**Kick-off: armature winding machine**

Makers of small brushed motors still wind many armatures on half-manual benches, where hooking the wire to the commutator takes most of the time. They need an automatic armature winder that one operator loads and unloads by hand. We plan 60 machines a year.

**First armature.** The core is 50 mm across and 50 long, with 12 slots, on an 8 mm shaft. The commutator is 23 mm across and starts 20 mm behind the core. Its 12 hooks are 1.5 mm wide and open away from the core. Their tips reach 15.5 mm from the axis, with the undersides at 14.9. There are 12 coils of 25 turns, in wire up to 0.8 mm over the enamel. Other armatures will follow, and a changeover may take half an hour.

**Work to be done**
- 100 armatures an hour, loading included.
- Every coil lead hooked, and the first and last leads cut off, without a hand in the machine.
- Wire pull adjustable from 5 to 50 N.

**Site**
- Floor space 2.2 m wide and 1.6 m deep with doors shut, not counting the operator's place. Height up to 2.1 m.
- Mass up to 850 kg, for the customers' lifting gear.
- Loading point 0.95 to 1.15 m above the floor, for standing work.
- Three-phase 220 V, at most 7 kW connected. Air at 4.9 bar.
- Dry factory air with enamel dust and wire scraps. No grease may reach the wire.

**Safety.** Nobody may reach a moving part, and the guards stay locked until everything stands. The armature must stay gripped if the air fails. Electrics follow IEC 60204-1.

**Making it.** We are a special-machine builder with our own machining, sheet-metal, welding and assembly shops. Foundries, forges, moulders, extruders, gear cutters, heat treaters, platers and board makers supply us as needed.

## Design

**Bringing the wire round the core**

The wire has to travel round the core lengthwise, about 2 × (50 + 50) = 200 mm a turn. I could turn the armature end over end, but its holder would turn with it. A holder reaching only 200 mm from the core's middle would run at 63 m/s at 3000 rpm. So the armature stands still and a flyer carries the wire round it.

One flyer or two? A coil takes about 1.5 s: 0.5 s for 25 turns at 3000 rpm, 0.3 s for starting and stopping, and 0.7 s for hooking and indexing. Loading, window, lock delay and end leads take about 18 s more. One flyer needs 12 × 1.5 + 18 = 36 s, which is the whole allowance. Two opposed flyers need 27 s. They also keep half a turn apart about the armature's axis, so their sideways pulls cancel. A single 50 N pull, 70 mm in front of the collet, could bend a bare 8 mm shaft by 0.14 mm. I want only 0.35 mm between core and winding form.

The flyer's tip runs at a radius of 110 mm, at 35 m/s. Its slanted arm passes the corner of the form plate, 73 mm from the axis, with 7 mm to spare. Hub and arm are aluminium 7075. Tungsten slugs and a steel planet cover balance the arm in two planes.

The wire takes 50 N × 0.2 m / 2π = 1.6 N m on average. A 750 W servo, rated 2.4 N m, leaves little for the constant starts, so each flyer gets 2 kW and 6.4 N m. With two 750 W tension motors and 400 W for indexing, that makes 5.9 kW. Flyer motors of 3 kW would make 7.9 kW.

**A form that stands still on a turning spindle**

Each form guides wire into the slots and sits inside the flyer's path, so nothing fixed can reach it from outside. Magnets would have to hold it from the quill nose, 96 mm behind the form's collar, with the flyer's hub between. I use gears through the hub instead: a fixed sun of 30 teeth, two planets of 18 on one shaft, and a second sun of 30 on the form. The ratios cancel and the form does not turn. The planets are PEEK and run dry, so no grease is thrown at the wire.

The forms open 25 mm for loading. Sliding a whole head would move its casting and a 7.8 kg motor. Instead a 62 mm quill slides in the headstock, and its spindle slides through a splined sleeve that the belt drives. Wire enters at the spindle's rear end, so the air cylinder sits above and works the quill through a lever. A threaded collar on the spindle stops against the sleeve and sets the 0.35 mm gap. Both turn together, so they do not rub.

**Getting wire under one hook and no other**

A fixed inner shield surrounds the commutator, with a flat at each side. The wire lies on the flat and slips under the hook that stands there. With 0.8 mm wire and the hook's underside at 14.9, the flat may lie at most 14.1 from the axis. The neighbouring hooks, 30 degrees away, reach 15.5 cos 30° + 0.75 sin 30° = 13.8 in the same direction. The flat must therefore lie between 13.8 and 14.1, and I put it at 14.0. One hook stands 1.5 proud and its neighbours lie 0.2 below.

An outer shield covers all this during winding and draws back 20 mm for hooking. A bent wing on each form holds the wire down on the flat while the flyer moves slowly past.

For the first and last leads, two slides at 45 degrees bring in hooked jaws. A 32 mm cylinder pulls each jaw shut with 0.49 × π/4 × (32² − 8²) = 370 N. At a friction of 0.2 on two faces that holds 148 N, while 0.8 mm copper breaks at roughly 115 N. The slide then pulls the wire across a knife edge on the inner shield. The jaw's 4 mm neck sees about 295 MPa with the wire at its rim, before any notch effect, so it is hardened tool steel with a 0.8 fillet.

**Holding and turning the armature**

Disc springs squeeze a double-ended collet with 835 N, so it grips without air. With cones of 16 degrees and a friction of 0.1 there, each end presses with about 2100 N. At 0.15 on the shaft that holds 2 × 2100 × 0.15 × 4 mm = 2.5 N m. A 63 mm cylinder pulls 1430 N to open it against 960 N. A servo turns the spindle through 20:72 gears, whose split wheel takes out the play. A laser sensor finds a slot after loading.

**Wire pull at 10 m/s**

At 50 turns a second the wire runs at 10 m/s. A servo brakes it through a wheel 80 mm across at the groove. That wheel turns at 2360 rpm; a 60 mm wheel would need 3140, beyond the motor's 3000. The rated 2.4 N m gives 2400 / 40.4 = 59 N.

An air-loaded dancer takes up the uneven draw, and a proportional regulator matches it to the set pull. Its cylinder stands upright. Laid flat, its foot, 295 mm from the arm's pivot, would make the machine 2.3 m wide.

**Bed, guard and how they are made**

Both heads and the indexing head are dowelled to one steel table, 35 thick and about 228 kg. A 50 mm table would add 98 kg and use up the mass allowance. It is screwed to six pads, machined together on a welded frame of 60 × 60 × 4 tube.

At 60 machines a year, covers and cabinet are laser-cut, folded and welded sheet, which needs no special tooling. The 120 headstocks are sand-cast in grey iron, because barrel, legs and cylinder lug come in one piece. The casting has 1.5 degrees of draft and 3 mm of stock at the barrel's front and at the back. Spindles and quills are turned and ground, and the index gears are hobbed and nitrided. Guard posts are standard aluminium profile. Servos, cylinders, bearings, belts, ceramic rollers, switchgear and guard locks are bought.

The front window slides up 250 mm and stays below the roof. Hinged at its top, the 415 mm frame would swing at the operator's face. Its lock holds 1000 N against the lifting cylinder's 154 N.

**Order of assembly**

Weld and coat the base, fit feet and valves, then the table. Build each quill unit on the bench, slide it into its headstock, add lever, sleeve and motor, and align each head before dowelling it. Set the indexing head square to them. Guard, cabinet, tensioners, pendant and doors follow, with cables and hoses laid on the way, then interlock tests and sample winding.

**Check against the brief**

- Output: 27 s estimated against 36. To be tested.
- Hooking and cutting: to be tested. The angles come from treating the wire as a taut string, so its stiffness must be trimmed out on samples. Only 0.1 mm is spare at the hook's mouth with 0.8 wire, and none further in. The jaws have no switch to report a missed grip; a way to sense one has to be worked out before release.
- Wire pull: the wheel reaches 59 N. The dancer should balance 50 N near the middle of its swing, by estimate. Two wires pulling square to the core's radius would load the collet with 2 × 50 × 25 = 2.5 N m, all it holds. The forms should carry much of that, but 50 N stays to be tested, as does the 5 N end. If they carry too little, the collet needs stronger springs, for which its cylinder has 1430 N against today's 960 N.
- Changeover: forms and inner shield slip on dowels and the collet's retainer unscrews from the front. Half an hour is to be tested. Only the first armature has tooling.
- Space: met without the wire drums, which stand apart: 1.92 m wide with the dancers at their widest, 1.40 m deep with the pendant parked, and 1.88 m high. In use the pendant can swing out over the operator's place, which is not counted.
- Mass: met as drawn, 750 kg against 850, which leaves 100 kg for the covers, tubes and monitor still to come.
- Loading height: met, 1.05 m.
- Supply: met, about 6 kW of motors and controls against 7. Losses come on top, but the 1.5 kW of tension motors only brake during winding; the collet opens at 4.9 bar with 1.49 times the springs' force.
- Clean wire: bearings are sealed and the planets dry, but quills and splines need grease behind wipers and covers. The cutters' rails need it too, but lie open to enamel dust and wire scraps and still have to be covered. To be tested.
- Guarding: missed. The tension wheels, dancers and running wire stand in the open outside the housings, and still need covers. These must open for threading and lock like the side doors, within the 0.14 m a side that the floor space leaves, and the wire from each drum needs a tube. The safety valve does not vent the dancers, so their air must also be let off before a cover opens. Window and side doors unlock 3 s after the torque is off, and the flyers should brake in 0.3 s; that is to be tested. A clock cannot tell whether a flyer with a failed brake is still coasting, so the locks must also wait for a standstill monitor on flyers and tension wheels. How it senses all four, and where it goes in the cabinet, have to be worked out. The side doors are light and may give about 4 mm at a free corner under 50 N.
- Grip without air: the springs hold the armature without it, but 50 N on both wires could use up their whole 2.5 N m, and without air the forms are no longer held shut to help. To be tested. The service unit's pressure switch must therefore be set to 4 bar, where the forms still have 4 / 4.9 = 82% of their closing force. Below that the controller must brake the flyers and take the torque off the tension wheels, so that the pull drops before the forms let go; this may cost the armature being wound. Whether it drops in time is to be tested too.
- IEC 60204-1: to be tested on the first machine.

The model that follows does not yet have the tensioner covers and wire tubes, the means to let off the dancers' air, the standstill monitor, the covers for the cutters' rails or a way to sense a missed grip. All of them hold up its release, and so does the test of the stop on falling air pressure: no operator should work at the machine until they are built in and everything named here is tested.

design.py (build123d, millimetres) builds the pieces and their assembly, and ends with product, the parts list, where each made piece names the folder of its shop programs. Its other words: bodies: what moves as one, the first standing still; joins: how the copies of a body hold; joints: a tree, each at 0 in the pose drawn; stops: copies that meet at the end of a range; loops: pins that close a linkage; couples: gears, screws, belts and cables; followers: pushed along until they touch; springs: their two ends; cables: drawn only; order: each copy with the way it comes from, and how far; show: about six seconds of the product at work; yearly: how many are made in a year; spec: the ratings, loads, sizes and flows of such a product; drives: what moves each axis; tools: tool points with their payload; harnesses: wires and cables with their ends, holds and runs, cut to length; tolerances: datums, sizes and fits that matter, by piece. Part 1 of 9:

FILE: design.py
"""Double-flyer armature winder, hook type."""

import math
from collections import namedtuple
from contextlib import contextmanager
from itertools import cycle, pairwise

from build123d import *


X, Y, Z = Vector(1, 0, 0), Vector(0, 1, 0), Vector(0, 0, 1)
ADD, CUT = Mode.ADD, Mode.SUBTRACT
HERE, ABOUT = Location(), Rot(0, 0, 180)
SIDES, HANDS, LEVELS = (1, -1), ("right", "left"), ("upper", "lower")

# ---------------------------------------------------------------- sizes
# Body
HALF, DEPTH, BASE_Z, ROOF_Z = 370, 1240, 150, 1630
SHEET, TIGHT, PRESS, BOND = 2, 0.02, 0.06, 0.03  # interference of bearings and of turned pieces; play for retaining compound
WORK = Vector(0, 240, 1050)  # where the flyers' axis crosses the armature's

# Base frame and table
TUBE, TUBE_WALL, TUBE_R = 60, 4, 6
FRAME_X = HALF - SHEET
LEG_X, LEG_YS, STRUT_Y = FRAME_X - TUBE / 2, (110, 940), 370
SOLE, SOLE_T, PAD_T = (40, 162), 15, 15
TABLE_Z, TABLE_T = 780, 35
TABLE_UNDER = TABLE_Z - TABLE_T
FRAME_Z = (BASE_Z + SOLE_T, TABLE_UNDER - PAD_T)
RAIL_ZS = (FRAME_Z[0] + TUBE / 2, FRAME_Z[1] - TUBE / 2)
VALVE_PLATE_Y, VALVE_PLATE_Z, VALVE_CABLE_AT, FEED_HOSE_AT = (346, 351), (300, 595), (282, 330), (-262, 380)
DANCER_HOSE_HOLES = (240, 380), (-40, 340)
DESK_CABLE_X, DESK_CABLE_Z, SENSOR_BOX_AT, TRUNK_HOLE, TABLE_EARTH_AT = 262, 845, (108, 830), (-150, 830), (230, 800)
FRONT_CABLE_HOLES, SOCKET_XS = ((DESK_CABLE_X, 55), (-DESK_CABLE_X, 55), (-150, 55)), range(-84, 85, 24)
SENSOR_BOX_HALF, SERVICE_OPENING, SERVICE_LAP = 113, ((510, 750), (260, 660)), 20  # the opening: y and z in the left skin
MOTOR_CABLE_HOLES, QUILL_HOSE_HOLES, INDEX_HOSE_HOLE = ((250, 430), (-250, 430), (0, 680)), ((280, 520), (-280, 520)), (-150, 710)

# Feet and castors, from the middle of their leg
FOOT_AT, FOOT_D = (16, -12), 105
CASTOR_AT, CASTOR_HOLES, CASTOR_D, CASTOR_AXLE = (-5, 112), (23, 35), 100, (20, -80)  # the wheel swivels clear of the raised pad

# Side housings
WING_X, WING_Y, WING_TOP, WING_KNEE = 580, (80, 400), 1200, 725
GUSSET, GUSSET_T, SEAM = 142, 12, 1.5
TABLE_RELIEF, TABLE_CORNERS = 10, [(s * HALF, WING_Y[1] - SHEET) for s in SIDES]
WING_WINDOW = ((392, 535), (960, 1175))
BELT_OPENING, BELT_COVER, BELT_COVER_SCREWS = (125, (812, 1170)), (156, (802, 1196)), (143, (830, 1170))  # half width and heights
CONDUIT_AT, SENSOR_GLAND_AT, AIR_INLET_AT = (450, 520), (450, 630), (800, 400)  # y, z on the side skins

# Front panel, hatch and desk
OPENING, FRONT_TOP = 290, 924
HATCH_X, HATCH_Z, HATCH_DEEP = 236, (230, 690), 17
PULL_X, PULL_Z, PULL = 150, 611, (86, 66)
CATCH_X, CATCH_ZS = 190, (250, 671)
DESK_UNDER, DESK_NOSE, DESK_SLOPE = 757, (-95, 812), 54
TRAY_X, TRAY_LIP, TRAY_TOP, TRAY_SEAM = 203, 20, 136, -25
BUTTON_X, BUTTON_UP, BUTTON_PLATE = 247, {"green": 46, "yellow": 101}, (74, 22, 135)
DEVICE_HOLE = 22.5  # 22 device, IEC 60947-5-1

# Guard
POST, POST_R, PROFILE = 80, 52, 40
SLOT_MOUTH, SLOT_LIP, SLOT_FLOOR, CORE = 8.2, 4.5, 12.25, 6.8  # slot I8
GUARD_X, MID_POST_Y, REAR_POST_Y = HALF - PROFILE / 2, 420, 950
POST_TOP = ROOF_Z - SHEET
TOP_RAIL_Z, SIDE_RAIL_Z, FRONT_RAIL_Y, REAR_RAIL_Y = POST_TOP - PROFILE / 2, 1210, 60, 905
RAIL_UNDER = POST_TOP - PROFILE
DOOR_Y, DOOR_Z, DOOR_T, DOOR_SWING = (443, 927), (790, 1582), 6, 110
HINGE_OFF, HINGE_REACH, HINGE_PITCH, DOOR_HINGE_ZS = 7, 21, 30, (900, 1480)
DOOR_HINGE_Y = REAR_POST_Y - HINGE_REACH
DOOR_HANDLE_AT, DOOR_HANDLE_PITCH = (475, 1230), 140
DOOR_BAR, DOOR_STILE_YS, DOOR_FRAME_Z = 20, (496, DOOR_HINGE_Y - HINGE_REACH), (DOOR_Z[0] + 4, DOOR_Z[1] - 4)  # a welded frame inside the pane
DOOR_RAIL_ZS, PANE_HOLE = (DOOR_FRAME_Z[0] + DOOR_BAR / 2, DOOR_FRAME_Z[1] - DOOR_BAR / 2), 7.5  # the holes let the pane grow
GUARD_SWITCH_Z, GUARD_SWITCH_HALF, TONGUE_OFF = 1000, 60, 26
ROOF_DUCT_Z, ROOF_DUCT_Y = 1556, (400, 968)
TOWER_AT, TOWER_D, TOWER_BASE, TOWER_LENS, TOWER_RING = (-272, 112), 52, 57, 54, 9.5

# Sliding window
WINDOW_X, WINDOW_Z, WINDOW_BAR, WINDOW_T, WINDOW_LIFT = 287, (926, 1341), 35, 15, 250
WINDOW_PANE_T, UPPER_PANE_Y = 6, (25, 30)
GUIDE_X, GUIDE_Y, GUIDE_D, GUIDE_Z = 271, 40, 12, (895, 1555)
BUSH_BLOCKS, BUSH_BLOCK_H = ((1, 986), (-1, 986), (1, 1110)), 44
PANE_BLOCK_Z, BUSH_SEAT, ROD_SEAT = 1464, 21.03, 12.03
LIFT_X, LUG_Z, WINDOW_SWITCH_X, WINDOW_TONGUE_Y, WINDOW_TONGUE_T = 232, (935, 955), -215, 9.5, 8
WINDOW_BLADE, WINDOW_BOLT = (14, 3, 34), (7, 25)  # width, thickness and length; the bolt's hole and how far down it lies

# Pendant and its arm
ARM_AT, ARM_ANGLE, ARM_LENGTH = (290, 65), -30, 255
ARM_RANGE, PENDANT_RANGE = (-90, 45), (-60, 60)  # the stops keep the pendant off the guard
ARM_PLATE, ARM_PLATE_T, ARM_FLANGE_T = 110, 15, 20
ELBOW_Z, ELBOW_D, ELBOW_AXIS, ELBOW_TOP, SPIGOT_D = 1671, 102, 55, 93, 84
FOOT_SOCKET, HEAD_SOCKET, SOCKET_DEEP, SOCKET_WALL, ARM_TUBE = 66, 104, 40, 4, (60, 68)
ARM_RIB = (30, 12)  # along the tube's floor, for the threads: width and height
LID_FROM, LID_SLANT, LID_T, LID_SCREWS = (-60, 25), 42, 3, (22, 90)  # the screws: how far up the slant
ARM_CABLE_AT, ARM_CABLE_HOLE = (274, 97), 30
PENDANT_Z, PENDANT_X, PENDANT_Y, PENDANT_H, PENDANT_BOSS = 1647, (-126, 229), (-47, 43), 310, 8
SCREEN_AT, SCREEN, SCREEN_BODY = (51.5, -134), (305, 222), (290, 207)
SCREEN_LAMPS = ((88, 100, 112), [-99])
POWER_BUTTON_AT, STOP_BUTTON_AT = (88, -284), (156, -283)
GRIP_Z, GRIP_PITCH, GRIP_OUT = -155, 176, 35

# Cabinet
CABINET_Y, CABINET_RIM, CABINET_COLLAR = (970, 1203), 25, 1232
CABINET_HINGE_Y, CABINET_HINGE_ZS = 1204.5, (350, 890, 1430)
LATCH_AT, ISOLATOR_AT, MAINS_AT = (315, 890), (1050, 1108), (1110, 355)
FAN_Y, FAN_ZS, FAN_HOLE, LATCH_CAM = 1090, (420, 1400), 125, (-44, -39)
MOUNT_Y, MOUNT_X, MOUNT_Z = (991, 995), 330, (300, 1520)
MOUNT_T, SPACER_D = MOUNT_Y[1] - MOUNT_Y[0], 20
DIN_ZS, DUCT_ZS, DUCT_X, DUCT, DUCT_PITCH = (1400, 995, 808), (1500, 1300, 1090, 900, 715), 275, (40, 60), 20
DRIVE_Z, BOARD_AT, BOARD, FILTER_AT, EARTH_BAR_Z, ENTRY_Z = 530, (-130, 1195), (180, 80), (120, 1195), 360, 262
SENSOR_ENTRY_X, EARTH_ENTRY_X, TERMINALS, FILTER, EARTH_BAR = 240, 155, (6.2, 5.2), (90, 160, 60), (14, 200, 24)

# Flyer heads: x from the armature's axis, forms open
STROKE, FLYER_R, FLYER_TIP_X = 25, 110, 80
FORM_X, FORM_PLATE_X, FORM = (32.5, 96), 104, (76, 136, 14)  # shut, the lips end at the edges of the slots that are wound
FORM_SCREW_CIRCLE, FORM_SCREW_SUNK, FORM_SETTING = 62, 5.2, 6.5  # slots that span one tooth of the sun
COLLAR_D, COLLAR_END, FORM_BEARING_XS, FORM_FLOAT = 76, 144, (108, 122), 0.15
HUB_X, HUB_R, CAP_R, HUB_FLAT, HUB_BORE, ARM_FOOT = (155.5, 238), 50, 54, 44, 36, 15
EXIT_ROLLER_AT, DRIVE_PIN_X, DRIVE_PIN_Z, ARM_SLANT = (205, 10), 172, (-22, -10), 30
MODULE, SUN_TEETH, PLANET_TEETH, SUN_HUB, PLANET_SHAFT_ROOM, PLANET_SPACER_D = 1.5, 30, 18, 40, (13, 18), 21.94
PLANET_Z = -MODULE * (SUN_TEETH + PLANET_TEETH) / 2
PLANET_COVER_X, PLANET_ROOM, PLANET_COVER_SCREWS = (139.5, HUB_X[0]), 32, (46.5, (210, 330))  # the screws: radius and angles
SLUG_D, SLUG_LENGTH, SLUG_VENT, SLUGS_AT = 18, 32, 6, [(s * 15.5, 31.5) for s in SIDES]  # with the planet cover they balance the arm in two planes
NOSE_X, NOSE_D, NOSE_FLOOR = (240, 310), 110, 250
QUILL_X, QUILL_D, QUILL_PLAY = (262, 478), 62, 0.03
ARM_SCREW_XS, SENSOR_Y, SENSOR_GAP, SENSOR_PLATE_X = (192, 214), -72, 1.2, 221
SENSOR_X = ARM_SCREW_XS[1]  # the home sensor sees the steel head of the arm's rear screw
GUIDE_EDGE, GUIDE_SLANT, GUIDE_T, GUIDE_FOOT = (47, 76), 45, 3, (112, 17)  # lead guide: x and y of its edge; end and half width of its foot
GUIDE_RIM = 1.4  # radius of both edges of its rim, over which the wire runs
FORM_DOWELS, DOWEL_SLIP = [(18, 52), (-18, -52)], 0.05  # tooling that is changed is reamed oversize, and slips on its dowels
STOCK_X, STOCK_LEG_X, STOCK_HALF, STOCK_TOP = (365, 488), 400, 90, 82
STOCK_BOLT_XS, STOCK_BOLT_Y, STOCK_FOOT, DOWEL_X, NIPPLE_AT, EYE_BOLT_AT = (418, 470), 108, 22, 444, (435, 22), (440, -32)
CAST_STOCK, DRAFT, LEVER_POCKET = 3, 1.5, (22, 10.1, 8.5)
TOOLING_D, TOOLING_HOLES = 9, [(y, z) for y in (-78, 78) for z in (-150, -90)]
KEY_X, KEY_SEAT_Y, KEY_SEAT_D, KEY_TIP_Y, KEY_D, KEY_FLANGE, KEY_SCREWS = 425, 48, 42, 27.5, 16, (40, 10), 28
QUILL_KEYWAY, WIPER = (8, 4), (70, 5, 7)  # width and depth; outside, seat's depth and height
KEY_TENON = QUILL_KEYWAY[0] - 0.12
BED = TABLE_Z - WORK.Z
LEVER_AT, LEVER_RISE, LEVER_T, LUG_X = (395.5, 64), 36, 9.9, (462, 476)
NOSE_NUT = 6  # locks a cylinder with its ports turned to their hoses
QUILL_CYLINDER_X = LUG_X[1] + NOSE_NUT
PUSH_Z, LEVER_SWING = LEVER_AT[1] + LEVER_RISE, 2 * math.degrees(math.atan2(STROKE / 2, LEVER_RISE))
SLEEVE_BEARING_XS, SLEEVE_END, BELT_X, SLEEVE_KEY, KEYSEAT_FLOOR, PULLEY_HUB = (492, 506), 552, (530, 547), (10, 8, 22), 12.5, 54
SPLINE, SPLINE_PLAY, SPLINE_CORE, SPLINE_X = (18, 22, 5), 0.06, 15.4, (487.5, SLEEVE_END + STROKE - 4)  # ISO 14, six splines
WIRE_BORE, RELIEF, HONED_TUBE = 7, 2, (25.05, 30)
SPINDLE_END, MOTOR_Z, MOTOR_PLATE_T = 598, -175, 12
MOTOR_PLATE_HOLES = [(y, MOTOR_Z + z) for y in (-80, 80) for z in (-55, 55)]
MOTOR_PLATE_HALF, BELT_TAKE_UP = STOCK_HALF + 5, 10
STOP_COLLAR, STOP_COLLAR_GAP, STOP_SCREW_AT = (36, 12), 4, (SLEEVE_END + STROKE + 6, 5, 12)
SPINDLE_HOLE, GUARD_FLANGE, GUARD_SCREWS, GUARD_WALL, GUARD_SNOUT, GUARD_MOUTH = 64, 90, (78, 3, 90), 3, 22, 6  # the screws: circle, number, first angle
PULLEY_TEETH, BELT_PITCH = 40, 5
PULLEY_D = PULLEY_TEETH * BELT_PITCH / math.pi - 1.14
TIE_BAR_X, TIE_BAR_Z, TIE_BOLT_X, TIE_BOLT_ZS = 440, (-233, -173), 420, (-218, -188)

# Indexing head: y from the flyers' axis
CORE_D, STACK, SHAFT_D, SLOTS, COMMUTATOR_Y = 50, 50, 8, 12, (45, 65)
COMMUTATOR_D, TANG_WIDE = 23, 1.5
TANG = [(11, 0), (13.4, 0), (15.5, 2.4), (15.5, 4), (14.9, 4), (14.7, 2.6), (13, 0.9), (11, 0.9)]  # a hook, open to the rear: radius, and y from the commutator's face
FORM_ROWS, FORM_SEAT = ((FORM_X[0], STACK + 6, CORE_D, 3), (66, 70, 106, 10), (FORM_X[1], *FORM)), CORE_D + 0.7  # x, width, height, corner
COLLET_Y, COLLET_D, SLIT, RETAINER_END, SPRINGS_Y = (70, 94), 16, 0.6, 130, (113, 171)
COLLET_NOSE, COLLET_CONE, COLLET_BRIDGE, ACTUATOR_CONE, SHAFT_END = 12, 7, 3, (14.6, 11.6), COLLET_Y[1] + 1  # cones of 16 degrees, which let go by themselves
FUNNEL, FUNNEL_Y, NOSE_ROOM, SPANNER_HOLES, KNOB_FLATS = (14.5, 8.5), (COMMUTATOR_Y[1] + 1, COLLET_Y[0] - 0.6), COLLET_NOSE + 1, (2.5, 19), 12  # the holes: diameter and circle
INNER_SHIELD, OUTER_SHIELD, SHIELD_STROKE, YOKE_Y, YOKE_X, YOKE_SEAT = (32, 36), 44, 20, (191, 201), 68, 42
INNER_MOUTH, OUTER_MOUTH, OUTER_NOSE = COMMUTATOR_Y[0] - 0.5, COMMUTATOR_Y[0] - 3, (40, 45)  # the nose: diameter and length
SHIELD_FLAT, SHIELD_FLAT_END, FLAT_ANGLE, FLAT_BLEND, LIP_R, MOUTH_R, KNIFE_Z, KNIFE_ANGLE = 14, 56, 20, 2, 0.5, 0.4, 15.6, 30
SHIELD_THROAT, THROAT_Y = COMMUTATOR_D + 1, (COMMUTATOR_Y[0] + 4.3, 62)  # its shoulder stands 0.3 behind the tangs' tips
FRONT_PLATE_Y, REAR_PLATE_Y, INDEX_HALF, INDEX_FLOOR, INDEX_TOP, INDEX_ROOF = (235, 255), (325, 345), 85, BED + 20, 70, 82
WHEEL_TEETH, PINION_TEETH, WHEEL_Y, WHEEL_FACE, WHEEL_HUB, PINION_FACE = 72, 20, 309, (6, 14), (-12, 24), (0, 15)
SPLIT_FACE, SPLIT_SEAT, SPLIT_SCREWS = (0, WHEEL_FACE[0]), 44, (70, 3, 90)  # the screws: circle, number, first angle
PINION_Z = -MODULE * (WHEEL_TEETH + PINION_TEETH) / 2
KNOB_Y, RELEASE_GAP, RELEASE_STROKE, RELEASE_PLATE_Y, PILLAR_X, PILLAR_D = 374, 3, 5, (402, 414), 45, 16
CYLINDER_WAY = 26  # the hole through which the shield's cylinder comes out to the rear
CLAW_Y, CLAW_SLOT, CLAW_END = (KNOB_Y - RELEASE_GAP, KNOB_Y + 9), (26, 16), KNOB_Y + 22
SHIELD_CYLINDER_Y, HOSE_FORK_AT, INDEX_BOLT_X, CUTTER_BOLT_ZS = 249, (-150, -50), 55, (45, 98)
BASE_DOWELS, PLATE_DOWEL_X, SHIELD_DOWELS, SHIELD_NUT_SEAT = [(s * (INDEX_HALF + 15), 290) for s in SIDES], 72, [(s * 29, 0) for s in SIDES], (30, 240)  # the seat: diameter and y
COVER_SCREW_ZS, CASE_PLUG_AT, CASE_PLUG_SPAN = (-220, 40), (YOKE_X, 308), (-20, 12)

# Hooking and parting, told for the right flyer and the upper cutter; flyer angles count from straight down, over the rear
# In each winding position one tang a side stands at the inner shield's flat, FLAT_ANGLE above the flyers' axis; no other is proud of the shield.
# A lead: with the outer shield back the flyer goes from HOOK_FROM to HOOK_TO. The lead guide holds the wire on the flat, so that it runs in under the tang.
# The last lead: the flyer stays at CUT_ANGLE and the tang is turned up to GRIP_INDEX, which lays the wire square across the open jaw. The jaw grips it.
# The first lead: the flyer goes backward and lays the gripped wire along the same flat, under the tang.
# Both are parted 3 from their tang: it is turned up to PART_INDEX, under the inner shield's knife, and the cutter pulls the wire across that.
HOOK_FROM, HOOK_TO, CUT_ANGLE, GRIP_INDEX, PART_INDEX = 20, 200, 170, 145, 90

# Cutters: z along the slant from the armature's axis, y toward the bracket
CUTTER_FROM, CUTTER_SLANT, CUTTER_STROKE, JAW_STROKE, JAW_D = 14, 45, 25, 8, 9  # at full stroke the open hook clears end turns 12 high
HOOK_HEAD, HOOK_NECK, HOOK_FILLET = 2.5, 4, 0.8
JAW_Z, CARRIAGE_Z, CUTTER_BED, CUTTER_BLOCK_Z, CUTTER_RAIL_Z, END_BLOCK_Z = 69, (81, 115, 155), 41, 135, 120, (245, 263)
CUTTER_CYLINDER_Z, CARRIAGE_HALF, SLEEVE_SHANK, SLEEVE_NECK, END_BLOCK_HALF = 187, 16, 12, (83.5, 88.5), 22
HOOK_CYLINDER_Z = CARRIAGE_Z[1] + NOSE_NUT
WIRE_D = 0.8  # the winding wire

# Tensioners: x and z of the right one
WIRE_Y = WORK.Y  # felts, idler, wheel, dancer roller and lead roller all lie in the plane of the spindles
PLATE_X, PLATE_Y, PLATE_Z, PLATE_NOTCH = (655, 890), (WIRE_Y + 40, WIRE_Y + 50), (825, 1170), (870, 877)
PLATE_MID = sum(PLATE_Y) / 2
WHEEL_AT, IDLER_AT, LEAD_AT = (737, 940), (799, 879), (636, WORK.Z + 19)
WHEEL_GROOVE, WHEEL_WRAPS = 10, 2  # width at the rim; full turns of the wire
WHEEL_RIM, WHEEL_ROOT, WHEEL_SEAT, WHEEL_HALF, WHEEL_SCREWS = 90, 80, 40, 10, (60, 6, 0)  # the screws: circle, number, first angle
SPARE_HOLES = [(x, z) for x in (812, 848) for z in (952, 985, 1018)] + [(773, 1100)]
DANCER_AT, DANCER_Y, DANCER_ANGLE, DANCER_ARM, DANCER_TAIL = (855, 1140), WIRE_Y + 12, 133.5, 158, 73
DANCER_FOOT, HOSE_HOLE_AT, CONDUIT_TOP_AT = (921, 852), (876, 892), (670, PLATE_Y[1] + 90)
DANCER_ELBOW, DANCER_ROD, DANCER_SEAT = 28, 7, 10
# The regulator follows the tension, so that the dancer floats near DANCER_FLOAT with wire in store both ways: 4.9 bar balances 60 N at 60 degrees.
DANCER_FLOAT = 55
STOP_TUBE = 25  # in the dancer's cylinder
OUTRIGGER_X, BAR_X, OUTRIGGER_T = (520, 660), (595, 765), 20
HANGER_X, FELT_X, FELT_Z, FELT_STUD_Y, FELT_SPRING = 829, 814, 757, WIRE_Y + 8, 32
FELT_Y, HANGER_WEB = (WIRE_Y - 10, WIRE_Y + 22), 6
FELT_COIL, FELT_LIFT = (1, 9, 42), 14  # wire, outside, free length; how far the pad is pulled back for threading

# Bought drives, by their catalogue sizes
Cyl = namedtuple("Cyl", "bore outside base stroke nose nose_length rod reach thread pitch thread_length")
QUILL_CYLINDER = Cyl(25, 30, 65, STROKE, 22, 22, 10, 28, 10, 1.25, 22)  # ISO 6432, as the next two
WINDOW_CYLINDER = Cyl(20, 27, 62, WINDOW_LIFT, 22, 20, 8, 24, 8, 1.25, 20)
SHIELD_CYLINDER = Cyl(16, 20, 55, SHIELD_STROKE, 16, 18, 6, 22, 6, 1, 16)
DANCER_CYLINDER = SHIELD_CYLINDER._replace(bore=25, outside=29, base=50, stroke=125, rod=8)  # slim, with low-friction seals; no standard
JAW_CYLINDER = Cyl(32, 38, 38, JAW_STROKE + 2, 22, 18, 8, 19, 4, 0.7, 8)  # short round cylinder, as the next; no standard
CUTTER_CYLINDER = Cyl(25, 30, 49, CUTTER_STROKE, 16, 8, 8, 12, 6, 1, 16)
COMPACT_CYLINDER, COMPACT_HOLES = Cyl(63, 75.5, 49, RELEASE_STROKE, 0, 0, 16, 8, 12, 1.25, 22), 56.5  # ISO 21287
Port = namedtuple("Port", "thread pitch depth outside length hose")
M5_PORT, G18_PORT, ELBOW_MOUTH = Port(5, 0.8, 3.5, 8, 16, 4), Port(9.73, 0.907, 6, 12, 18, 6), (15, 9)
Servo = namedtuple("Servo", "flange plate circle hole spigot spigot_height shaft shaft_length key length")
FLYER_SERVO = Servo(130, 12, 145, 9, 110, 6, 22, 55, 6, 188)
TENSION_SERVO = Servo(80, 8, 90, 6.6, 70, 3, 19, 35, 6, 138)
INDEX_SERVO = Servo(60, 8, 70, 5.5, 50, 3, 14, 30, 5, 130)
E_CLIPS = {6: (4, 9, 0.7), 10: (8, 16, 1)}  # DIN 6799, by the pin: groove, outside, thickness
BEARINGS = {"6005": (25, 47, 12), "6204": (20, 47, 14), "6007": (35, 62, 14), "608": (8, 22, 7)}
LARGE_SEAT, SMALL_SEAT = BEARINGS["6005"][1] - TIGHT, BEARINGS["608"][1] - TIGHT / 2  # housings of 6005 and 608
LARGE_WIDTH, FORM_BEARING_WIDTH, SLEEVE_BEARING_WIDTH, SMALL_WIDTH = (width for _, _, width in BEARINGS.values())
FORM_SHOULDER, SLEEVE_SHOULDER = FORM_BEARING_XS[1] + FORM_BEARING_WIDTH, SLEEVE_BEARING_XS[1] + SLEEVE_BEARING_WIDTH
ROLLERS = {"Flyer": (30, 20, 4, 7), "Guide": (45, 30, 6, 10), "Lead": (60, 38, 8, 13)}  # flange, root, bore, width
DRIVES = {"Flyer": (82, 203, 200, (105, -105)), "Tension": (65, 163, 180, (205, -205)), "Index": (45, 162, 170, (0,))}
SWITCHGEAR = {  # width, height, depth, rail, places
    "Controller": (175, 90, 82, 0, (-130,)), "Safety relay": (90, 90, 115, 0, (50,)), "Power supply": (70, 90, 100, 0, (210,)),
    "Main breaker": (54, 85, 76, 0, (130,)), "Circuit protector": (18, 90, 76, 0, (-20,)),
    "Breaker": (54, 85, 76, 1, (210, 150, 90)), "Control breaker": (36, 85, 76, 1, (-130, -170)), "Contactor": (55, 85, 92, 1, (-70, 10)),
    "Terminal strip": (36 * TERMINALS[0], 50, 48, 2, (120,)), "Signal strip": (44 * TERMINALS[1], 50, 48, 2, (-120,)),
}

# The interface board's terminals, pin by pin
VALVE_NAMES = [f"{name} valve" for name in ("left quill", "release", "shield", "upper cutter", "lower cutter", "upper hook", "lower hook", "right quill", "window")]
LAMPS = ["red lamp", "amber lamp", "green lamp"]
BOARD_PITCH, BOARD_COLUMN, BOARD_SUPPLY_X, BOARD_LIFT, BOARD_STUD = 5.08, -68.8, 63, 10, 6
BOARD_SUPPLY = ["+24V", "GND", "+24V safe"]
BOARD_INPUTS = [*[f"{name} on" for name in (*VALVE_NAMES, "dump valve")], "air present", *[f"{name} on" for name in LAMPS], *[f"{hand} tension pulses" for hand in HANDS]][::-1]
BOARD_OUTPUTS = {
    "Valves": [*VALVE_NAMES, "+24V valves"], "Service unit": ["dump valve", "+24V valves", "air present", "+24V fused"], "Tower": [*LAMPS, "+24V fused"],
    **{f"{hand.title()} regulator": ["+24V fused", f"{hand} tension", "GND"] for hand in HANDS},
}


# ---------------------------------------------------------------- places
def aimed(point, way, x_dir=None):
    """A place whose z points along way."""
    return Plane(point, x_dir=x_dir, z_dir=way).location


def polar(centre, radius, degrees):
    return centre[0] + radius * math.cos(math.radians(degrees)), centre[1] + radius * math.sin(math.radians(degrees))


def circle_of(diameter, count=4, start=45, centre=(0, 0)):
    return [polar(centre, diameter / 2, start + 360 * k / count) for k in range(count)]


def grid(us, vs):
    return [(u, v) for u in us for v in vs]


def about(middle, half):
    return middle - half, middle + half


def both(x, y, z):
    """Right and left, facing the same way."""
    return [Pos(s * x, y, z) for s in SIDES]


def opposed(x, y, z):
    """Right and left, the left one turned about."""
    return [Pos(x, y, z), Pos(-x, y, z) * ABOUT]


def outward(x, y, z):
    """Right and left, with z pointing away from the middle."""
    return [aimed((s * x, y, z), X * s, Y) for s in SIDES]


def on_x(x, z=0, way=1):
    return aimed((x, 0, z), X * way, Z)


def on_y(y, x=0, z=0, way=1):
    return aimed((x, y, z), Y * way, Z)


def on_plates(at, y, way=1):
    """On both tensioners, with z along y."""
    return [on_y(y, s * at[0], at[1], way) for s in SIDES]


def within(frames, *places):
    """The same places in each of several modules."""
    return [frame * place for frame in frames for place in places]


def drive_places(name):
    return [Pos(x, MOUNT_Y[1], DRIVE_Z) for x in DRIVES[name][3]]


def rail_places(name):
    return [DIN_RAILS[SWITCHGEAR[name][3]] * Pos(x, 0, 0) for x in SWITCHGEAR[name][4]]


def ports(c):
    """The front and the rear port of a cylinder."""
    return [on_x(c.outside / 2, z) for z in (-10.5 if c.bore < 20 else -7, 7 - c.base - c.stroke)]


def switches(c):
    """The tops of a cylinder's two magnetic switches, where their leads leave: over the piston with the rod out, and with it in."""
    return within([Rot(0, 0, {CUTTER_CYLINDER: 90, QUILL_CYLINDER: -90, WINDOW_CYLINDER: -90}.get(c, 0))], *[on_y(c.outside / 2 + 2, z=-c.base / 2 - back) for back in (0, c.stroke)])


def sockets(m):
    """The mouths of a servo's power and encoder sockets; those of the flyers' motors are angled to the rear."""
    if m is FLYER_SERVO:
        return [aimed((m.flange / 2 + 16, y, 45 - m.length), -Z) for y in about(0, 16)]
    return [on_x(m.flange / 2 + 8, z - m.length) for z in (50, 15)]


def on_slope(up, out=0):
    """y and z of a point of the desk's slope."""
    return polar(polar(DESK_NOSE, up, DESK_SLOPE), out, DESK_SLOPE + 90)


def corner_angle(a, b, opposite):
    """The angle between the sides a and b of a triangle."""
    return math.degrees(math.acos((a**2 + b**2 - opposite**2) / (2 * a * b)))


def on_slant(z, y):
    """y and z in the indexing head of a point of the upper cutter."""
    return polar(polar((CUTTER_FROM, 0), z, CUTTER_SLANT), y, CUTTER_SLANT - 90)


INDEX = Pos(WORK)
HEADS = [INDEX, INDEX * ABOUT]
FLYERS = [HEADS[0] * Rot(180, 0, 0), HEADS[1]]
FORMS = [HEADS[0], HEADS[1] * Rot(180, 0, 0)]
CUTTERS = [INDEX * Rot(0, turn, 0) * Pos(0, CUTTER_FROM, 0) * Rot(CUTTER_SLANT - 90, 0, 0) for turn in (0, 180)]
SLOT_SENSOR = CUTTERS[1] * Pos(0, -END_BLOCK_HALF, sum(END_BLOCK_Z) / 2)
PLATE_DOWELS = grid(about(0, PLATE_DOWEL_X), [sum(y) / 2 for y in (FRONT_PLATE_Y, REAR_PLATE_Y)])
ARM_SLOT = Pos(164, 0, HUB_FLAT + 5) * Rot(0, ARM_SLANT, 0)
FLYER_ROLLERS = within(FLYERS, on_y(0, *EXIT_ROLLER_AT), on_y(0, FLYER_TIP_X, FLYER_R))
QUILL_KEYS, SLEEVE_KEY_SEAT = within(HEADS, on_y(KEY_SEAT_Y, KEY_X)), on_x(BELT_X[0] + 4, KEYSEAT_FLOOR)
HOME_SENSORS = within(HEADS, on_y(SENSOR_Y, SENSOR_X, way=-1))
PLANET_BEARINGS = within(FLYERS, on_x(HUB_X[1] - SMALL_WIDTH, PLANET_Z), on_x(HUB_X[0], PLANET_Z))
INDEX_BEARINGS = [INDEX * on_y(y) for y in (FRONT_PLATE_Y[0], REAR_PLATE_Y[1] - LARGE_WIDTH)]
GEAR_COVERS = within([INDEX], *both(INDEX_HALF + SHEET / 2, 0, 0))
DANCER_BEARINGS = within(on_plates(DANCER_AT, PLATE_Y[0]), HERE, Pos(0, 0, 19))
GUIDE_ROLLERS = on_plates(IDLER_AT, WIRE_Y) + on_plates(polar(DANCER_AT, DANCER_ARM, DANCER_ANGLE), WIRE_Y)
SOLES = [aimed((s * LEG_X, y, BASE_Z + SOLE_T / 2), Z * s, Y if rear else X * s) for rear, y in enumerate(LEG_YS) for s in SIDES]
FEET = [Pos((sole * Pos(*FOOT_AT)).position - Z * sole.position.Z) for sole in SOLES]
CASTORS = [aimed((sole * Pos(*CASTOR_AT)).position - Z * SOLE_T / 2, Z, Plane(sole).y_dir.cross(Z)) for sole in SOLES]
FRONT_LEGS = [aimed((s * LEG_X, LEG_YS[0], z), Z * s, X * s) for s, z in zip(SIDES, FRAME_Z)]
REAR_LEGS = both(LEG_X, LEG_YS[1], FRAME_Z[0])
PADS = [place for y in (*LEG_YS, STRUT_Y) for place in both(LEG_X, y, FRAME_Z[1])]
WINGS = opposed(0, WORK.Y, 0)
WING_BACKS, WING_PANES = opposed(0, WING_Y[1] - SHEET / 2, 0), opposed(0, WING_Y[1] + 2, 0)
VALVES = {name: Pos(x, VALVE_PLATE_Y[0], z) for name, (x, z) in {"manifold": (110, 530), "service": (-190, 540), "safety": (-60, 440), "right": (130, 380), "left": (30, 380)}.items()}
SKINS, SERVICE_COVER = both(HALF - SHEET / 2, 0, 0), Pos(-HALF - SHEET / 2, 0, 0)
SLOPE = Pos(0, *DESK_NOSE) * Rot(DESK_SLOPE, 0, 0)
BUTTON_PLATES = [SLOPE * Pos(s * BUTTON_X, 0, 0) for s in SIDES]
FRONT_POSTS = both(OPENING, 0, BASE_Z)
MID_POSTS, REAR_POSTS = both(GUARD_X, MID_POST_Y, TABLE_Z), both(GUARD_X, REAR_POST_Y, TABLE_Z)
SIDE_RAILS, TOP_RAILS = ([aimed((s * GUARD_X, POST, z), Y, X * s) for s in SIDES] for z in (SIDE_RAIL_Z, TOP_RAIL_Z))
REAR_RAIL = aimed((PROFILE - HALF, REAR_RAIL_Y, TOP_RAIL_Z), X, Y)
POST_BRACKETS = [aimed((s * (HALF - PROFILE), y, TABLE_Z), Z, X * -s) for y in (MID_POST_Y, REAR_POST_Y) for s in SIDES]
RAIL_BRACKETS = [aimed((s * (HALF - PROFILE), POST, z), Y, X * -s) for z in (SIDE_RAIL_Z, TOP_RAIL_Z) for s in SIDES]
HEAD_BRACKETS = [aimed((s * OPENING, FRONT_RAIL_Y, RAIL_UNDER), -Z, X * -s) for s in SIDES]
STILES = [Pos(s * (WINDOW_X - WINDOW_BAR / 2), 0, WINDOW_Z[0]) for s in SIDES]
WINDOW_RAIL_ZS = (WINDOW_Z[0] + WINDOW_BAR / 2, WINDOW_Z[1] - WINDOW_BAR / 2)
WINDOW_RAILS = [Pos(0, 0, z) for z in WINDOW_RAIL_ZS]
BUSHES = [Pos(s * GUIDE_X, GUIDE_Y, z) for s, z in BUSH_BLOCKS]
ROD_HOLDERS = [aimed((s * GUIDE_X, GUIDE_Y, z), Z * way, X * s) for z, way in zip(GUIDE_Z, (1, -1)) for s in SIDES]
PANE_BLOCKS = opposed(OPENING, GUIDE_Y, PANE_BLOCK_Z)
LIFT = Pos(LIFT_X, GUIDE_Y, TABLE_UNDER) * ABOUT
LUG = Pos(LIFT_X, GUIDE_Y, LUG_Z[0])
WINDOW_TONGUE = Pos(WINDOW_SWITCH_X, WINDOW_TONGUE_Y, WINDOW_Z[0])
SIDE_DOORS = both(HALF - DOOR_T / 2, 0, 0)
DOOR_FRAMES = both(HALF - DOOR_T - DOOR_BAR / 2, 0, 0)
DOOR_RAILS = within(DOOR_FRAMES, *[Pos(0, sum(DOOR_STILE_YS) / 2, z) for z in DOOR_RAIL_ZS])
DOOR_HINGES = [aimed((s * (HALF + HINGE_OFF), DOOR_HINGE_Y, z), Z * s, X * s) for s in SIDES for z in DOOR_HINGE_ZS]
CABINET_HINGES = [Pos(-HALF - HINGE_OFF, CABINET_HINGE_Y, z) * ABOUT for z in CABINET_HINGE_ZS]
DOOR_HANDLES = opposed(HALF, *DOOR_HANDLE_AT)
GUARD_SWITCHES = [aimed((s * GUARD_X, MID_POST_Y + PROFILE / 2, GUARD_SWITCH_Z), Y, X * s) for s in SIDES]
ROOF_DUCTS = [aimed((s * (HALF - PROFILE), sum(ROOF_DUCT_Y) / 2, ROOF_DUCT_Z), X * -s, Y) for s in SIDES]
CROSS_DUCTS = [aimed((0, MOUNT_Y[1], z), Y, X) for z in DUCT_ZS]
RISER_DUCTS = [aimed((s * DUCT_X, MOUNT_Y[1], sum(MOUNT_Z) / 2), Y, Z) for s in SIDES]
DIN_RAILS = [Pos(0, MOUNT_Y[1], z) for z in DIN_ZS]
MOUNT_SPACERS = [on_y(CABINET_Y[0] + SHEET, x, z) for x, z in grid(about(0, MOUNT_X - 15), (330, 900, 1490))]
FILTER_PLACE, EARTH_BAR_PLACE = Pos(FILTER_AT[0], MOUNT_Y[1], FILTER_AT[1]), Pos(0, MOUNT_Y[1], EARTH_BAR_Z)
BOARD_PLACE = aimed((BOARD_AT[0], MOUNT_Y[1] + BOARD_LIFT, BOARD_AT[1]), Y, -X)
BOARD_HOLES = [*grid(about(0, BOARD[0] / 2 - 5), about(0, BOARD[1] / 2 - 5)), (-18, -20), (20, BOARD[1] / 2 - 5), (33, -20)]
BOARD_PILLARS = [BOARD_PLACE * Pos(x, y, -BOARD_LIFT) for x, y in BOARD_HOLES]
FANS = [aimed((-HALF, FAN_Y, z), -X, Y) for z in FAN_ZS]
ISOLATOR = aimed((HALF, *ISOLATOR_AT), X, Y)
CABINET_DOOR = Pos(0, DEPTH, (BASE_Z + ROOF_Z) / 2) * ABOUT
LATCH = aimed((LATCH_AT[0], DEPTH, LATCH_AT[1]), Y, X)
TOWER = Pos(*TOWER_AT, ROOF_Z)
ARM_BASE = Pos(*ARM_AT, ROOF_Z)
ARM = Pos(*ARM_AT, ELBOW_Z) * Rot(0, 0, ARM_ANGLE)
ARM_HEAD = ARM * Pos(ARM_LENGTH, 0, 0) * ABOUT
ELBOW_LID = Pos(LID_FROM[0], 0, LID_FROM[1]) * Rot(0, -LID_SLANT, 0)
PENDANT = Pos(*polar(ARM_AT, ARM_LENGTH, ARM_ANGLE), PENDANT_Z)
PANEL = PENDANT * aimed((0, PENDANT_Y[0], 0), -Y, X)
DISPLAY = PANEL * Pos(*SCREEN_AT)
SCREEN_CLIPS = [DISPLAY * Rot(0, 0, turn) * Pos(x, SCREEN_BODY[0] / 2, 0) for turn in (90, -90) for x in about(0, 80)]
GRIP = PENDANT * Pos(PENDANT_X[1], -5, GRIP_Z)
GRIP_ENDS = [GRIP * Rot(turn, 0, 0) * Pos(0, 0, GRIP_PITCH / 2) for turn in (0, 180)]
DESK_BUTTONS = {colour: [plate * Pos(0, up, SHEET) for plate in BUTTON_PLATES] for colour, up in BUTTON_UP.items()}
BUTTONS = [*DESK_BUTTONS["green"], *DESK_BUTTONS["yellow"], PANEL * Pos(*POWER_BUTTON_AT), PANEL * Pos(*STOP_BUTTON_AT)]
TENSIONERS, TENSION_WHEELS = opposed(0, PLATE_MID, 0), on_plates(WHEEL_AT, WIRE_Y, -1)
LEAD_BRACKETS = opposed(0, PLATE_Y[0] - 4, 0)
FOOT_BRACKETS = both(PLATE_NOTCH[0] + 4, 0, 0)
CLEVISES = opposed(DANCER_FOOT[0], DANCER_Y, DANCER_FOOT[1])
HANGERS, ANVILS = both(HANGER_X, 0, 0), both(FELT_X - 12, 0, FELT_Z)
DANCER_TIP, DANCER_PIN = polar(DANCER_AT, DANCER_ARM, DANCER_ANGLE), polar(DANCER_AT, -DANCER_TAIL, DANCER_ANGLE)
BUFFER_AT = polar(polar(DANCER_AT, -22, DANCER_ANGLE), 15, DANCER_ANGLE + 90)
DANCERS = [aimed((s * DANCER_AT[0], DANCER_Y, DANCER_AT[1]), (s * (DANCER_TIP[0] - DANCER_AT[0]), 0, DANCER_TIP[1] - DANCER_AT[1]), Y) for s in SIDES]
DANCER_FEET = [aimed((s * DANCER_FOOT[0], DANCER_Y, DANCER_FOOT[1]), (s * (DANCER_PIN[0] - DANCER_FOOT[0]), 0, DANCER_PIN[1] - DANCER_FOOT[1]), X * s * (DANCER_PIN[1] - DANCER_FOOT[1]) - Z * (DANCER_PIN[0] - DANCER_FOOT[0])) for s in SIDES]
DANCER_SPAN = math.dist(DANCER_FOOT, DANCER_PIN)
DANCER_EYE = DANCER_CYLINDER.base + DANCER_CYLINDER.stroke + 10  # from the rear eye to the nose's shoulder
DANCER_OUT = DANCER_SPAN - DANCER_EYE - DANCER_CYLINDER.reach - 28  # how far the rod stands out
DANCER_TRAVEL, DANCER_SIDES = DANCER_CYLINDER.stroke - STOP_TUBE - DANCER_OUT, (DANCER_TAIL, math.dist(DANCER_AT, DANCER_FOOT))
DANCER_SWING = round(corner_angle(*DANCER_SIDES, DANCER_SPAN + DANCER_TRAVEL) - corner_angle(*DANCER_SIDES, DANCER_SPAN) - 0.05, 1)
FLYER_MOTORS = within(HEADS, on_x(STOCK_X[1], MOTOR_Z))
TENSION_MOTORS = [aimed((s * WHEEL_AT[0], PLATE_Y[1], WHEEL_AT[1]), -Y, X * -s) for s in SIDES]
INDEX_MOTOR_PLACE = INDEX * on_y(REAR_PLATE_Y[1], z=PINION_Z, way=-1) * ABOUT
QUILL_CYLINDERS = [aimed(WORK + (s * QUILL_CYLINDER_X, 0, PUSH_Z), X * -s, Y) for s in SIDES]
FORK_PINS, CLEVIS_PINS, DANCER_PINS = within(HEADS, on_y(0, LEVER_AT[0] - STROKE / 2, PUSH_Z)), on_plates(DANCER_FOOT, DANCER_Y), on_plates(DANCER_PIN, DANCER_Y)
CUTTER_CYLINDERS, HOOK_CYLINDERS = ([cutter * aimed((0, 0, z), -Z, X * -s) for cutter, s in zip(CUTTERS, SIDES)] for z in (CUTTER_CYLINDER_Z, HOOK_CYLINDER_Z))
DANCER_CYLINDERS = within(DANCER_FEET, Pos(0, 0, DANCER_EYE))
SHIELD_PLACE, RELEASE_PLACE = INDEX * aimed((YOKE_X, SHIELD_CYLINDER_Y, 0), -Y, X), INDEX * on_y(RELEASE_PLATE_Y[1], way=-1)
LARGE_PORTS = [*within([LIFT], *ports(WINDOW_CYLINDER)), *within(QUILL_CYLINDERS, *ports(QUILL_CYLINDER)), *within([RELEASE_PLACE], *ports(COMPACT_CYLINDER))]
SMALL_PORTS = [*within([SHIELD_PLACE], *ports(SHIELD_CYLINDER)), *within(CUTTER_CYLINDERS, *ports(CUTTER_CYLINDER))]
HOOK_PORTS = [aimed(port.position, -X, Y) for port in within(HOOK_CYLINDERS, *ports(JAW_CYLINDER))]
CONDUIT_BRACKETS = both(*CONDUIT_TOP_AT, PLATE_Z[0])
CONDUIT_GLANDS = {
    "skin": outward(HALF, *CONDUIT_AT), "bracket": within(CONDUIT_BRACKETS, Rot(180, 0, 0)),
    **{name: [on_y(CABINET_Y[0], x, ENTRY_Z, -1) for x in xs] for name, (*_, xs) in DRIVES.items()},
    "table": [aimed((*at, TABLE_UNDER), -Z) for at in MOTOR_CABLE_HOLES],
}
GLANDS = [place for places in CONDUIT_GLANDS.values() for place in places]
SHEET_GLANDS = outward(HALF, *SENSOR_GLAND_AT) + [on_y(CABINET_Y[0], x, ENTRY_Z, -1) for x in (SENSOR_ENTRY_X, -SENSOR_ENTRY_X, EARTH_ENTRY_X)]
SENSOR_GLANDS = SHEET_GLANDS + [Pos(*at, TABLE_Z) for at in FRONT_CABLE_HOLES]
CASE_PLUG = INDEX * Pos(*CASE_PLUG_AT, INDEX_ROOF)
SIGNAL_GLANDS = [on_y(CABINET_Y[0], s * DUCT_X, ENTRY_Z, -1) for s in SIDES]
HOSE_GLANDS = [Pos(*at, TABLE_Z) for at in QUILL_HOSE_HOLES]
BUNDLE_GLANDS = [Pos(*INDEX_HOSE_HOLE, TABLE_Z), INDEX * on_y(REAR_PLATE_Y[1] + SHEET, *HOSE_FORK_AT)]
TRUNK_GLAND, SENSOR_BOX, MAINS_GLAND, AIR_INLET = Pos(*TRUNK_HOLE, TABLE_Z), Pos(*SENSOR_BOX_AT, TABLE_Z), outward(HALF, *MAINS_AT)[0], outward(HALF, *AIR_INLET_AT)[1]
SENSOR_SOCKETS = [SENSOR_BOX * Pos(x, 0, 26) for x in SOCKET_XS]
ROOF_CABLE_X = HALF - PROFILE - DUCT[1] / 2
DESK_GROMMETS, ROOF_GROMMETS = ([on_y(y, s * x, z) for s in SIDES] for x, y, z in ((DESK_CABLE_X, 0, DESK_CABLE_Z), (ROOF_CABLE_X, CABINET_Y[0], ROOF_DUCT_Z)))
VALVE_GROMMET = on_y(VALVE_PLATE_Y[0], *VALVE_CABLE_AT)
EARTH_STUDS = {  # what each is welded to, and where
    "frame": ("Cross rail-2", Pos(EARTH_ENTRY_X - 100, LEG_YS[1] - 10, FRAME_Z[0] + TUBE)),
    "cabinet": ("Cabinet shell-1", aimed((HALF - SHEET, 1030, 222), -X, Z)),
    "hinge side": ("Cabinet shell-1", aimed((SHEET - HALF, 1160, 620), X, Z)),
    "door": ("Cabinet door-1", aimed((-300, DEPTH - SHEET, 800), -Y, -Z)),
    "pendant": ("Pendant left side-1", PENDANT * aimed((PENDANT_X[0] + SHEET, 15, -90), X, Z)),
}
TIES = {  # what each mount is stuck to, and where; the cable runs along x
    **{f"front {n + 1}": ("Cross rail-3", aimed((x, LEG_YS[0], FRAME_Z[1] - TUBE), -Z, X)) for n, x in enumerate((-150, 20, 180))},
    **{f"left {n + 1}": ("Long rail-4", aimed((TUBE / 2 - LEG_X, y, RAIL_ZS[1] - 10), X, -Y)) for n, y in enumerate((680, 470, 270))},
    **{f"right {n + 1}": ("Long rail-1", aimed((LEG_X - 12, y, FRAME_Z[0] + TUBE), Z, -Y)) for n, y in enumerate((730, 530))},
    "valve plate": ("Valve plate-1", aimed((80, VALVE_PLATE_Y[0], 315), -Y, -X)),
    **{f"{hand} table": ("Table-1", aimed((s * 310, 600, TABLE_Z), Z, -Y)) for hand, s in zip(HANDS, SIDES)},
    **{f"{hand} head": ("Table-1", aimed((s * 310, y, TABLE_Z), Z, -Y)) for hand, s, y in zip(HANDS, SIDES, (150, 470))},
    **{f"slot {n + 1}": ("Table-1", aimed((150, y, TABLE_Z), Z, Y)) for n, y in enumerate((490, 680))},
    "index": ("Index top plate-1", INDEX * aimed((40, REAR_PLATE_Y[0] - 15, INDEX_ROOF), Z, -Y)),
    **{f"{hand} roof {n + 1}": ("Roof-1", aimed((s * ROOF_CABLE_X, y, POST_TOP), -Z, -Y)) for hand, s in zip(HANDS, SIDES) for n, y in enumerate((300, 200))},
    **{f"{hand} post {n + 1}": (f"Mid post-{k + 1}", aimed((SIDES[k] * (HALF - PROFILE), MID_POST_Y, z), X * -SIDES[k], -Z)) for k, hand in enumerate(HANDS) for n, z in enumerate((1400, 1140, 930))},
    "pendant": ("Pendant shell-1", PENDANT * aimed((70, 15, -SHEET), -Z, X)),
    **{f"mains {n + 1}": ("Cabinet shell-1", aimed((HALF - SHEET, ISOLATOR_AT[0], z), -X, Z)) for n, z in enumerate((600, 800, 980))},
}

# ---------------------------------------------------------------- fastenings
Fix = namedtuple("Fix", "screw d length seats nut nut_places")
SCREW_HEADS = {"Cap screw": {3: (5.5, 3), 4: (7, 4), 5: (8.5, 5), 6: (10, 6), 8: (13, 8), 10: (16, 10), 12: (18, 12)},
               "Button screw": {4: (7.6, 2.2), 5: (9.5, 2.75), 6: (10.5, 3.3), 8: (14, 4.4)}}
CLEARANCE = {3: 3.4, 4: 4.5, 5: 5.5, 6: 6.6, 8: 9, 10: 11, 12: 13.5}
COUNTERBORE = {3: 6.5, 4: 8, 5: 10, 6: 11, 8: 14.5, 10: 18, 12: 20}
PITCH = {3: 0.5, 4: 0.7, 5: 0.8, 6: 1, 8: 1.25, 10: 1.5, 12: 1.75, 16: 2}
CLINCH = {4: (5.4, 7.9), 5: (6.4, 8.7)}  # hole and body of self-clinching nuts
KEYWAY = {5: 2.3, 6: 2.8, 8: 3.3, 10: 3.3}
CAP, BUTTON, SET, LOCKED = "Cap screw", "Button screw", "Set screw", " with thread lock"


def fix(kind, d, length, way, points, frames=(HERE,), mirrored=False, slot=None, nut=None, clinch=None, locked=False):
    """A set of screws, their heads bearing at points and facing way. slot: (grip, direction) of slot nuts; nut, clinch: the grip of hexagon or clinch nuts; locked: coated to DIN 267-28."""
    def seen(v, s):
        return Vector(s * Vector(v).X, Vector(v).Y, Vector(v).Z)

    seats = [frame * aimed(seen(p, s), seen(way, s), slot and seen(slot[1], s)) for frame in frames for s in SIDES[: 1 + mirrored] for p in points]
    screw = f"{kind} M{d}x{length}" + LOCKED * locked
    if slot:
        return Fix(screw, d, length, seats, f"Slot nut M{d}", [seat * Pos(0, 0, -slot[0] - SLOT_LIP) for seat in seats])
    if nut or clinch:
        return Fix(screw, d, length, seats, f"Nut M{d}" if nut else f"Clinch nut M{d}", within(seats, Pos(0, 0, -(nut or clinch)) * Rot(180, 0, 0)))
    return Fix(screw, d, length, seats, None, [])


FIX = {
    # base
    "castors": fix(CAP, 8, 16, -Z, [(x, y, -4) for x, y in grid(about(0, CASTOR_HOLES[0]), about(0, CASTOR_HOLES[1]))], CASTORS),
    "table": fix(CAP, 10, 35, Z, [(0, 0, PAD_T + TABLE_T - 12)], PADS),

    "manifold": fix(CAP, 5, 30, -Y, [(x, -25, z) for x, z in grid(about(0, 100), about(0, 20))], [VALVES["manifold"]]),
    "service unit": fix(CAP, 5, 12, -Y, [(x, -5, 40) for x in about(0, 30)], [VALVES["service"]]),
    "safety valve": fix(CAP, 5, 12, -Y, [(0, -5, z) for z in about(0, 48)], [VALVES["safety"]]),
    "regulators": fix(CAP, 5, 12, -Y, [(x, -5, 0) for x in about(0, 33)], [VALVES["right"], VALVES["left"]]),
    "sensor box": fix(CAP, 4, 25, Z, [(x, 0, 16) for x in about(0, SENSOR_BOX_HALF - 7)], [SENSOR_BOX]),
    "service cover": fix(BUTTON, 4, 8, -X, [(-SHEET / 2, y - s * SERVICE_LAP / 2, z) for y, s in zip(SERVICE_OPENING[0], SIDES) for z in (*SERVICE_OPENING[1], sum(SERVICE_OPENING[1]) / 2)], [SERVICE_COVER], clinch=2 * SHEET),
    "table earth": fix(BUTTON, 6, 12, -Z, [(*TABLE_EARTH_AT, TABLE_UNDER - 1)]),
    "front posts": fix(CAP, 8, 14, Y, [(GUARD_X, POST + TUBE_WALL, z) for z in about(sum(FRAME_Z) / 2, 160)], mirrored=True, slot=(TUBE_WALL, Z)),
    "front panel": fix(BUTTON, 8, 12, -X, [(OPENING - SHEET, 20, z) for z in (270, 550)], mirrored=True, slot=(SHEET, Z)),
    "front panel top": fix(BUTTON, 8, 12, -X, [(OPENING - SHEET, 20, 830)], mirrored=True, slot=(SHEET, Z)),
    "catches": fix(BUTTON, 4, 8, Y, [(x, HATCH_DEEP + 2 * SHEET, z) for x, z in grid(about(0, CATCH_X), CATCH_ZS)]),
    "button plates": fix(BUTTON, 4, 8, Z, [(x, y, SHEET) for x, y in grid(about(0, 30), (BUTTON_PLATE[1] + 7, BUTTON_PLATE[2] - 7))], BUTTON_PLATES, clinch=2 * SHEET),
    "housing ends": fix(BUTTON, 6, 12, X, [(WING_X, y, TABLE_Z - 12) for y in about(0, 115)], WINGS),
    "housing backs": fix(BUTTON, 6, 12, Y, [(x, WING_Y[1], TABLE_Z - 12) for x in (410, 540)], mirrored=True),
    "housing panes": fix(BUTTON, 4, 8, Y, [(x, WING_Y[1] + 4, z) for x, z in grid((400, 527), (950, 1185))], mirrored=True, clinch=4 + SHEET),
    "belt covers": fix(BUTTON, 4, 8, X, [(WING_X + SHEET, y, z) for y, z in grid(about(0, BELT_COVER_SCREWS[0]), BELT_COVER_SCREWS[1])], WINGS, clinch=2 * SHEET),
    "spindle guards": fix(BUTTON, 4, 8, X, [(WING_X + SHEET + GUARD_WALL, y, z) for y, z in circle_of(*GUARD_SCREWS)], HEADS, clinch=GUARD_WALL + SHEET),
    # guard
    "post feet": fix(BUTTON, 8, 16, Z, [(20, 0, 5)], POST_BRACKETS),
    "post brackets": fix(BUTTON, 8, 16, X, [(5, 0, 20)], POST_BRACKETS, slot=(5, Z)),
    "rail brackets on posts": fix(BUTTON, 8, 16, Y, [(OPENING + 20, POST + 5, z) for z in (SIDE_RAIL_Z, TOP_RAIL_Z)], mirrored=True, slot=(5, Z)),
    "rail brackets": fix(BUTTON, 8, 16, X, [(5, 0, 20)], RAIL_BRACKETS, slot=(5, -Z)),
    "head brackets on posts": fix(BUTTON, 8, 16, X, [(5, 0, 20)], HEAD_BRACKETS, slot=(5, -Z)),
    "head brackets": fix(BUTTON, 8, 16, Z, [(20, 0, 5)], HEAD_BRACKETS, slot=(5, -X)),
    "side rails": fix(CAP, 8, 45, Y, [(GUARD_X, MID_POST_Y + 7, SIDE_RAIL_Z)], mirrored=True),
    "top rails": fix(CAP, 8, 45, Z, [(GUARD_X, y, TOP_RAIL_Z + 7) for y in (MID_POST_Y, REAR_POST_Y)], mirrored=True),
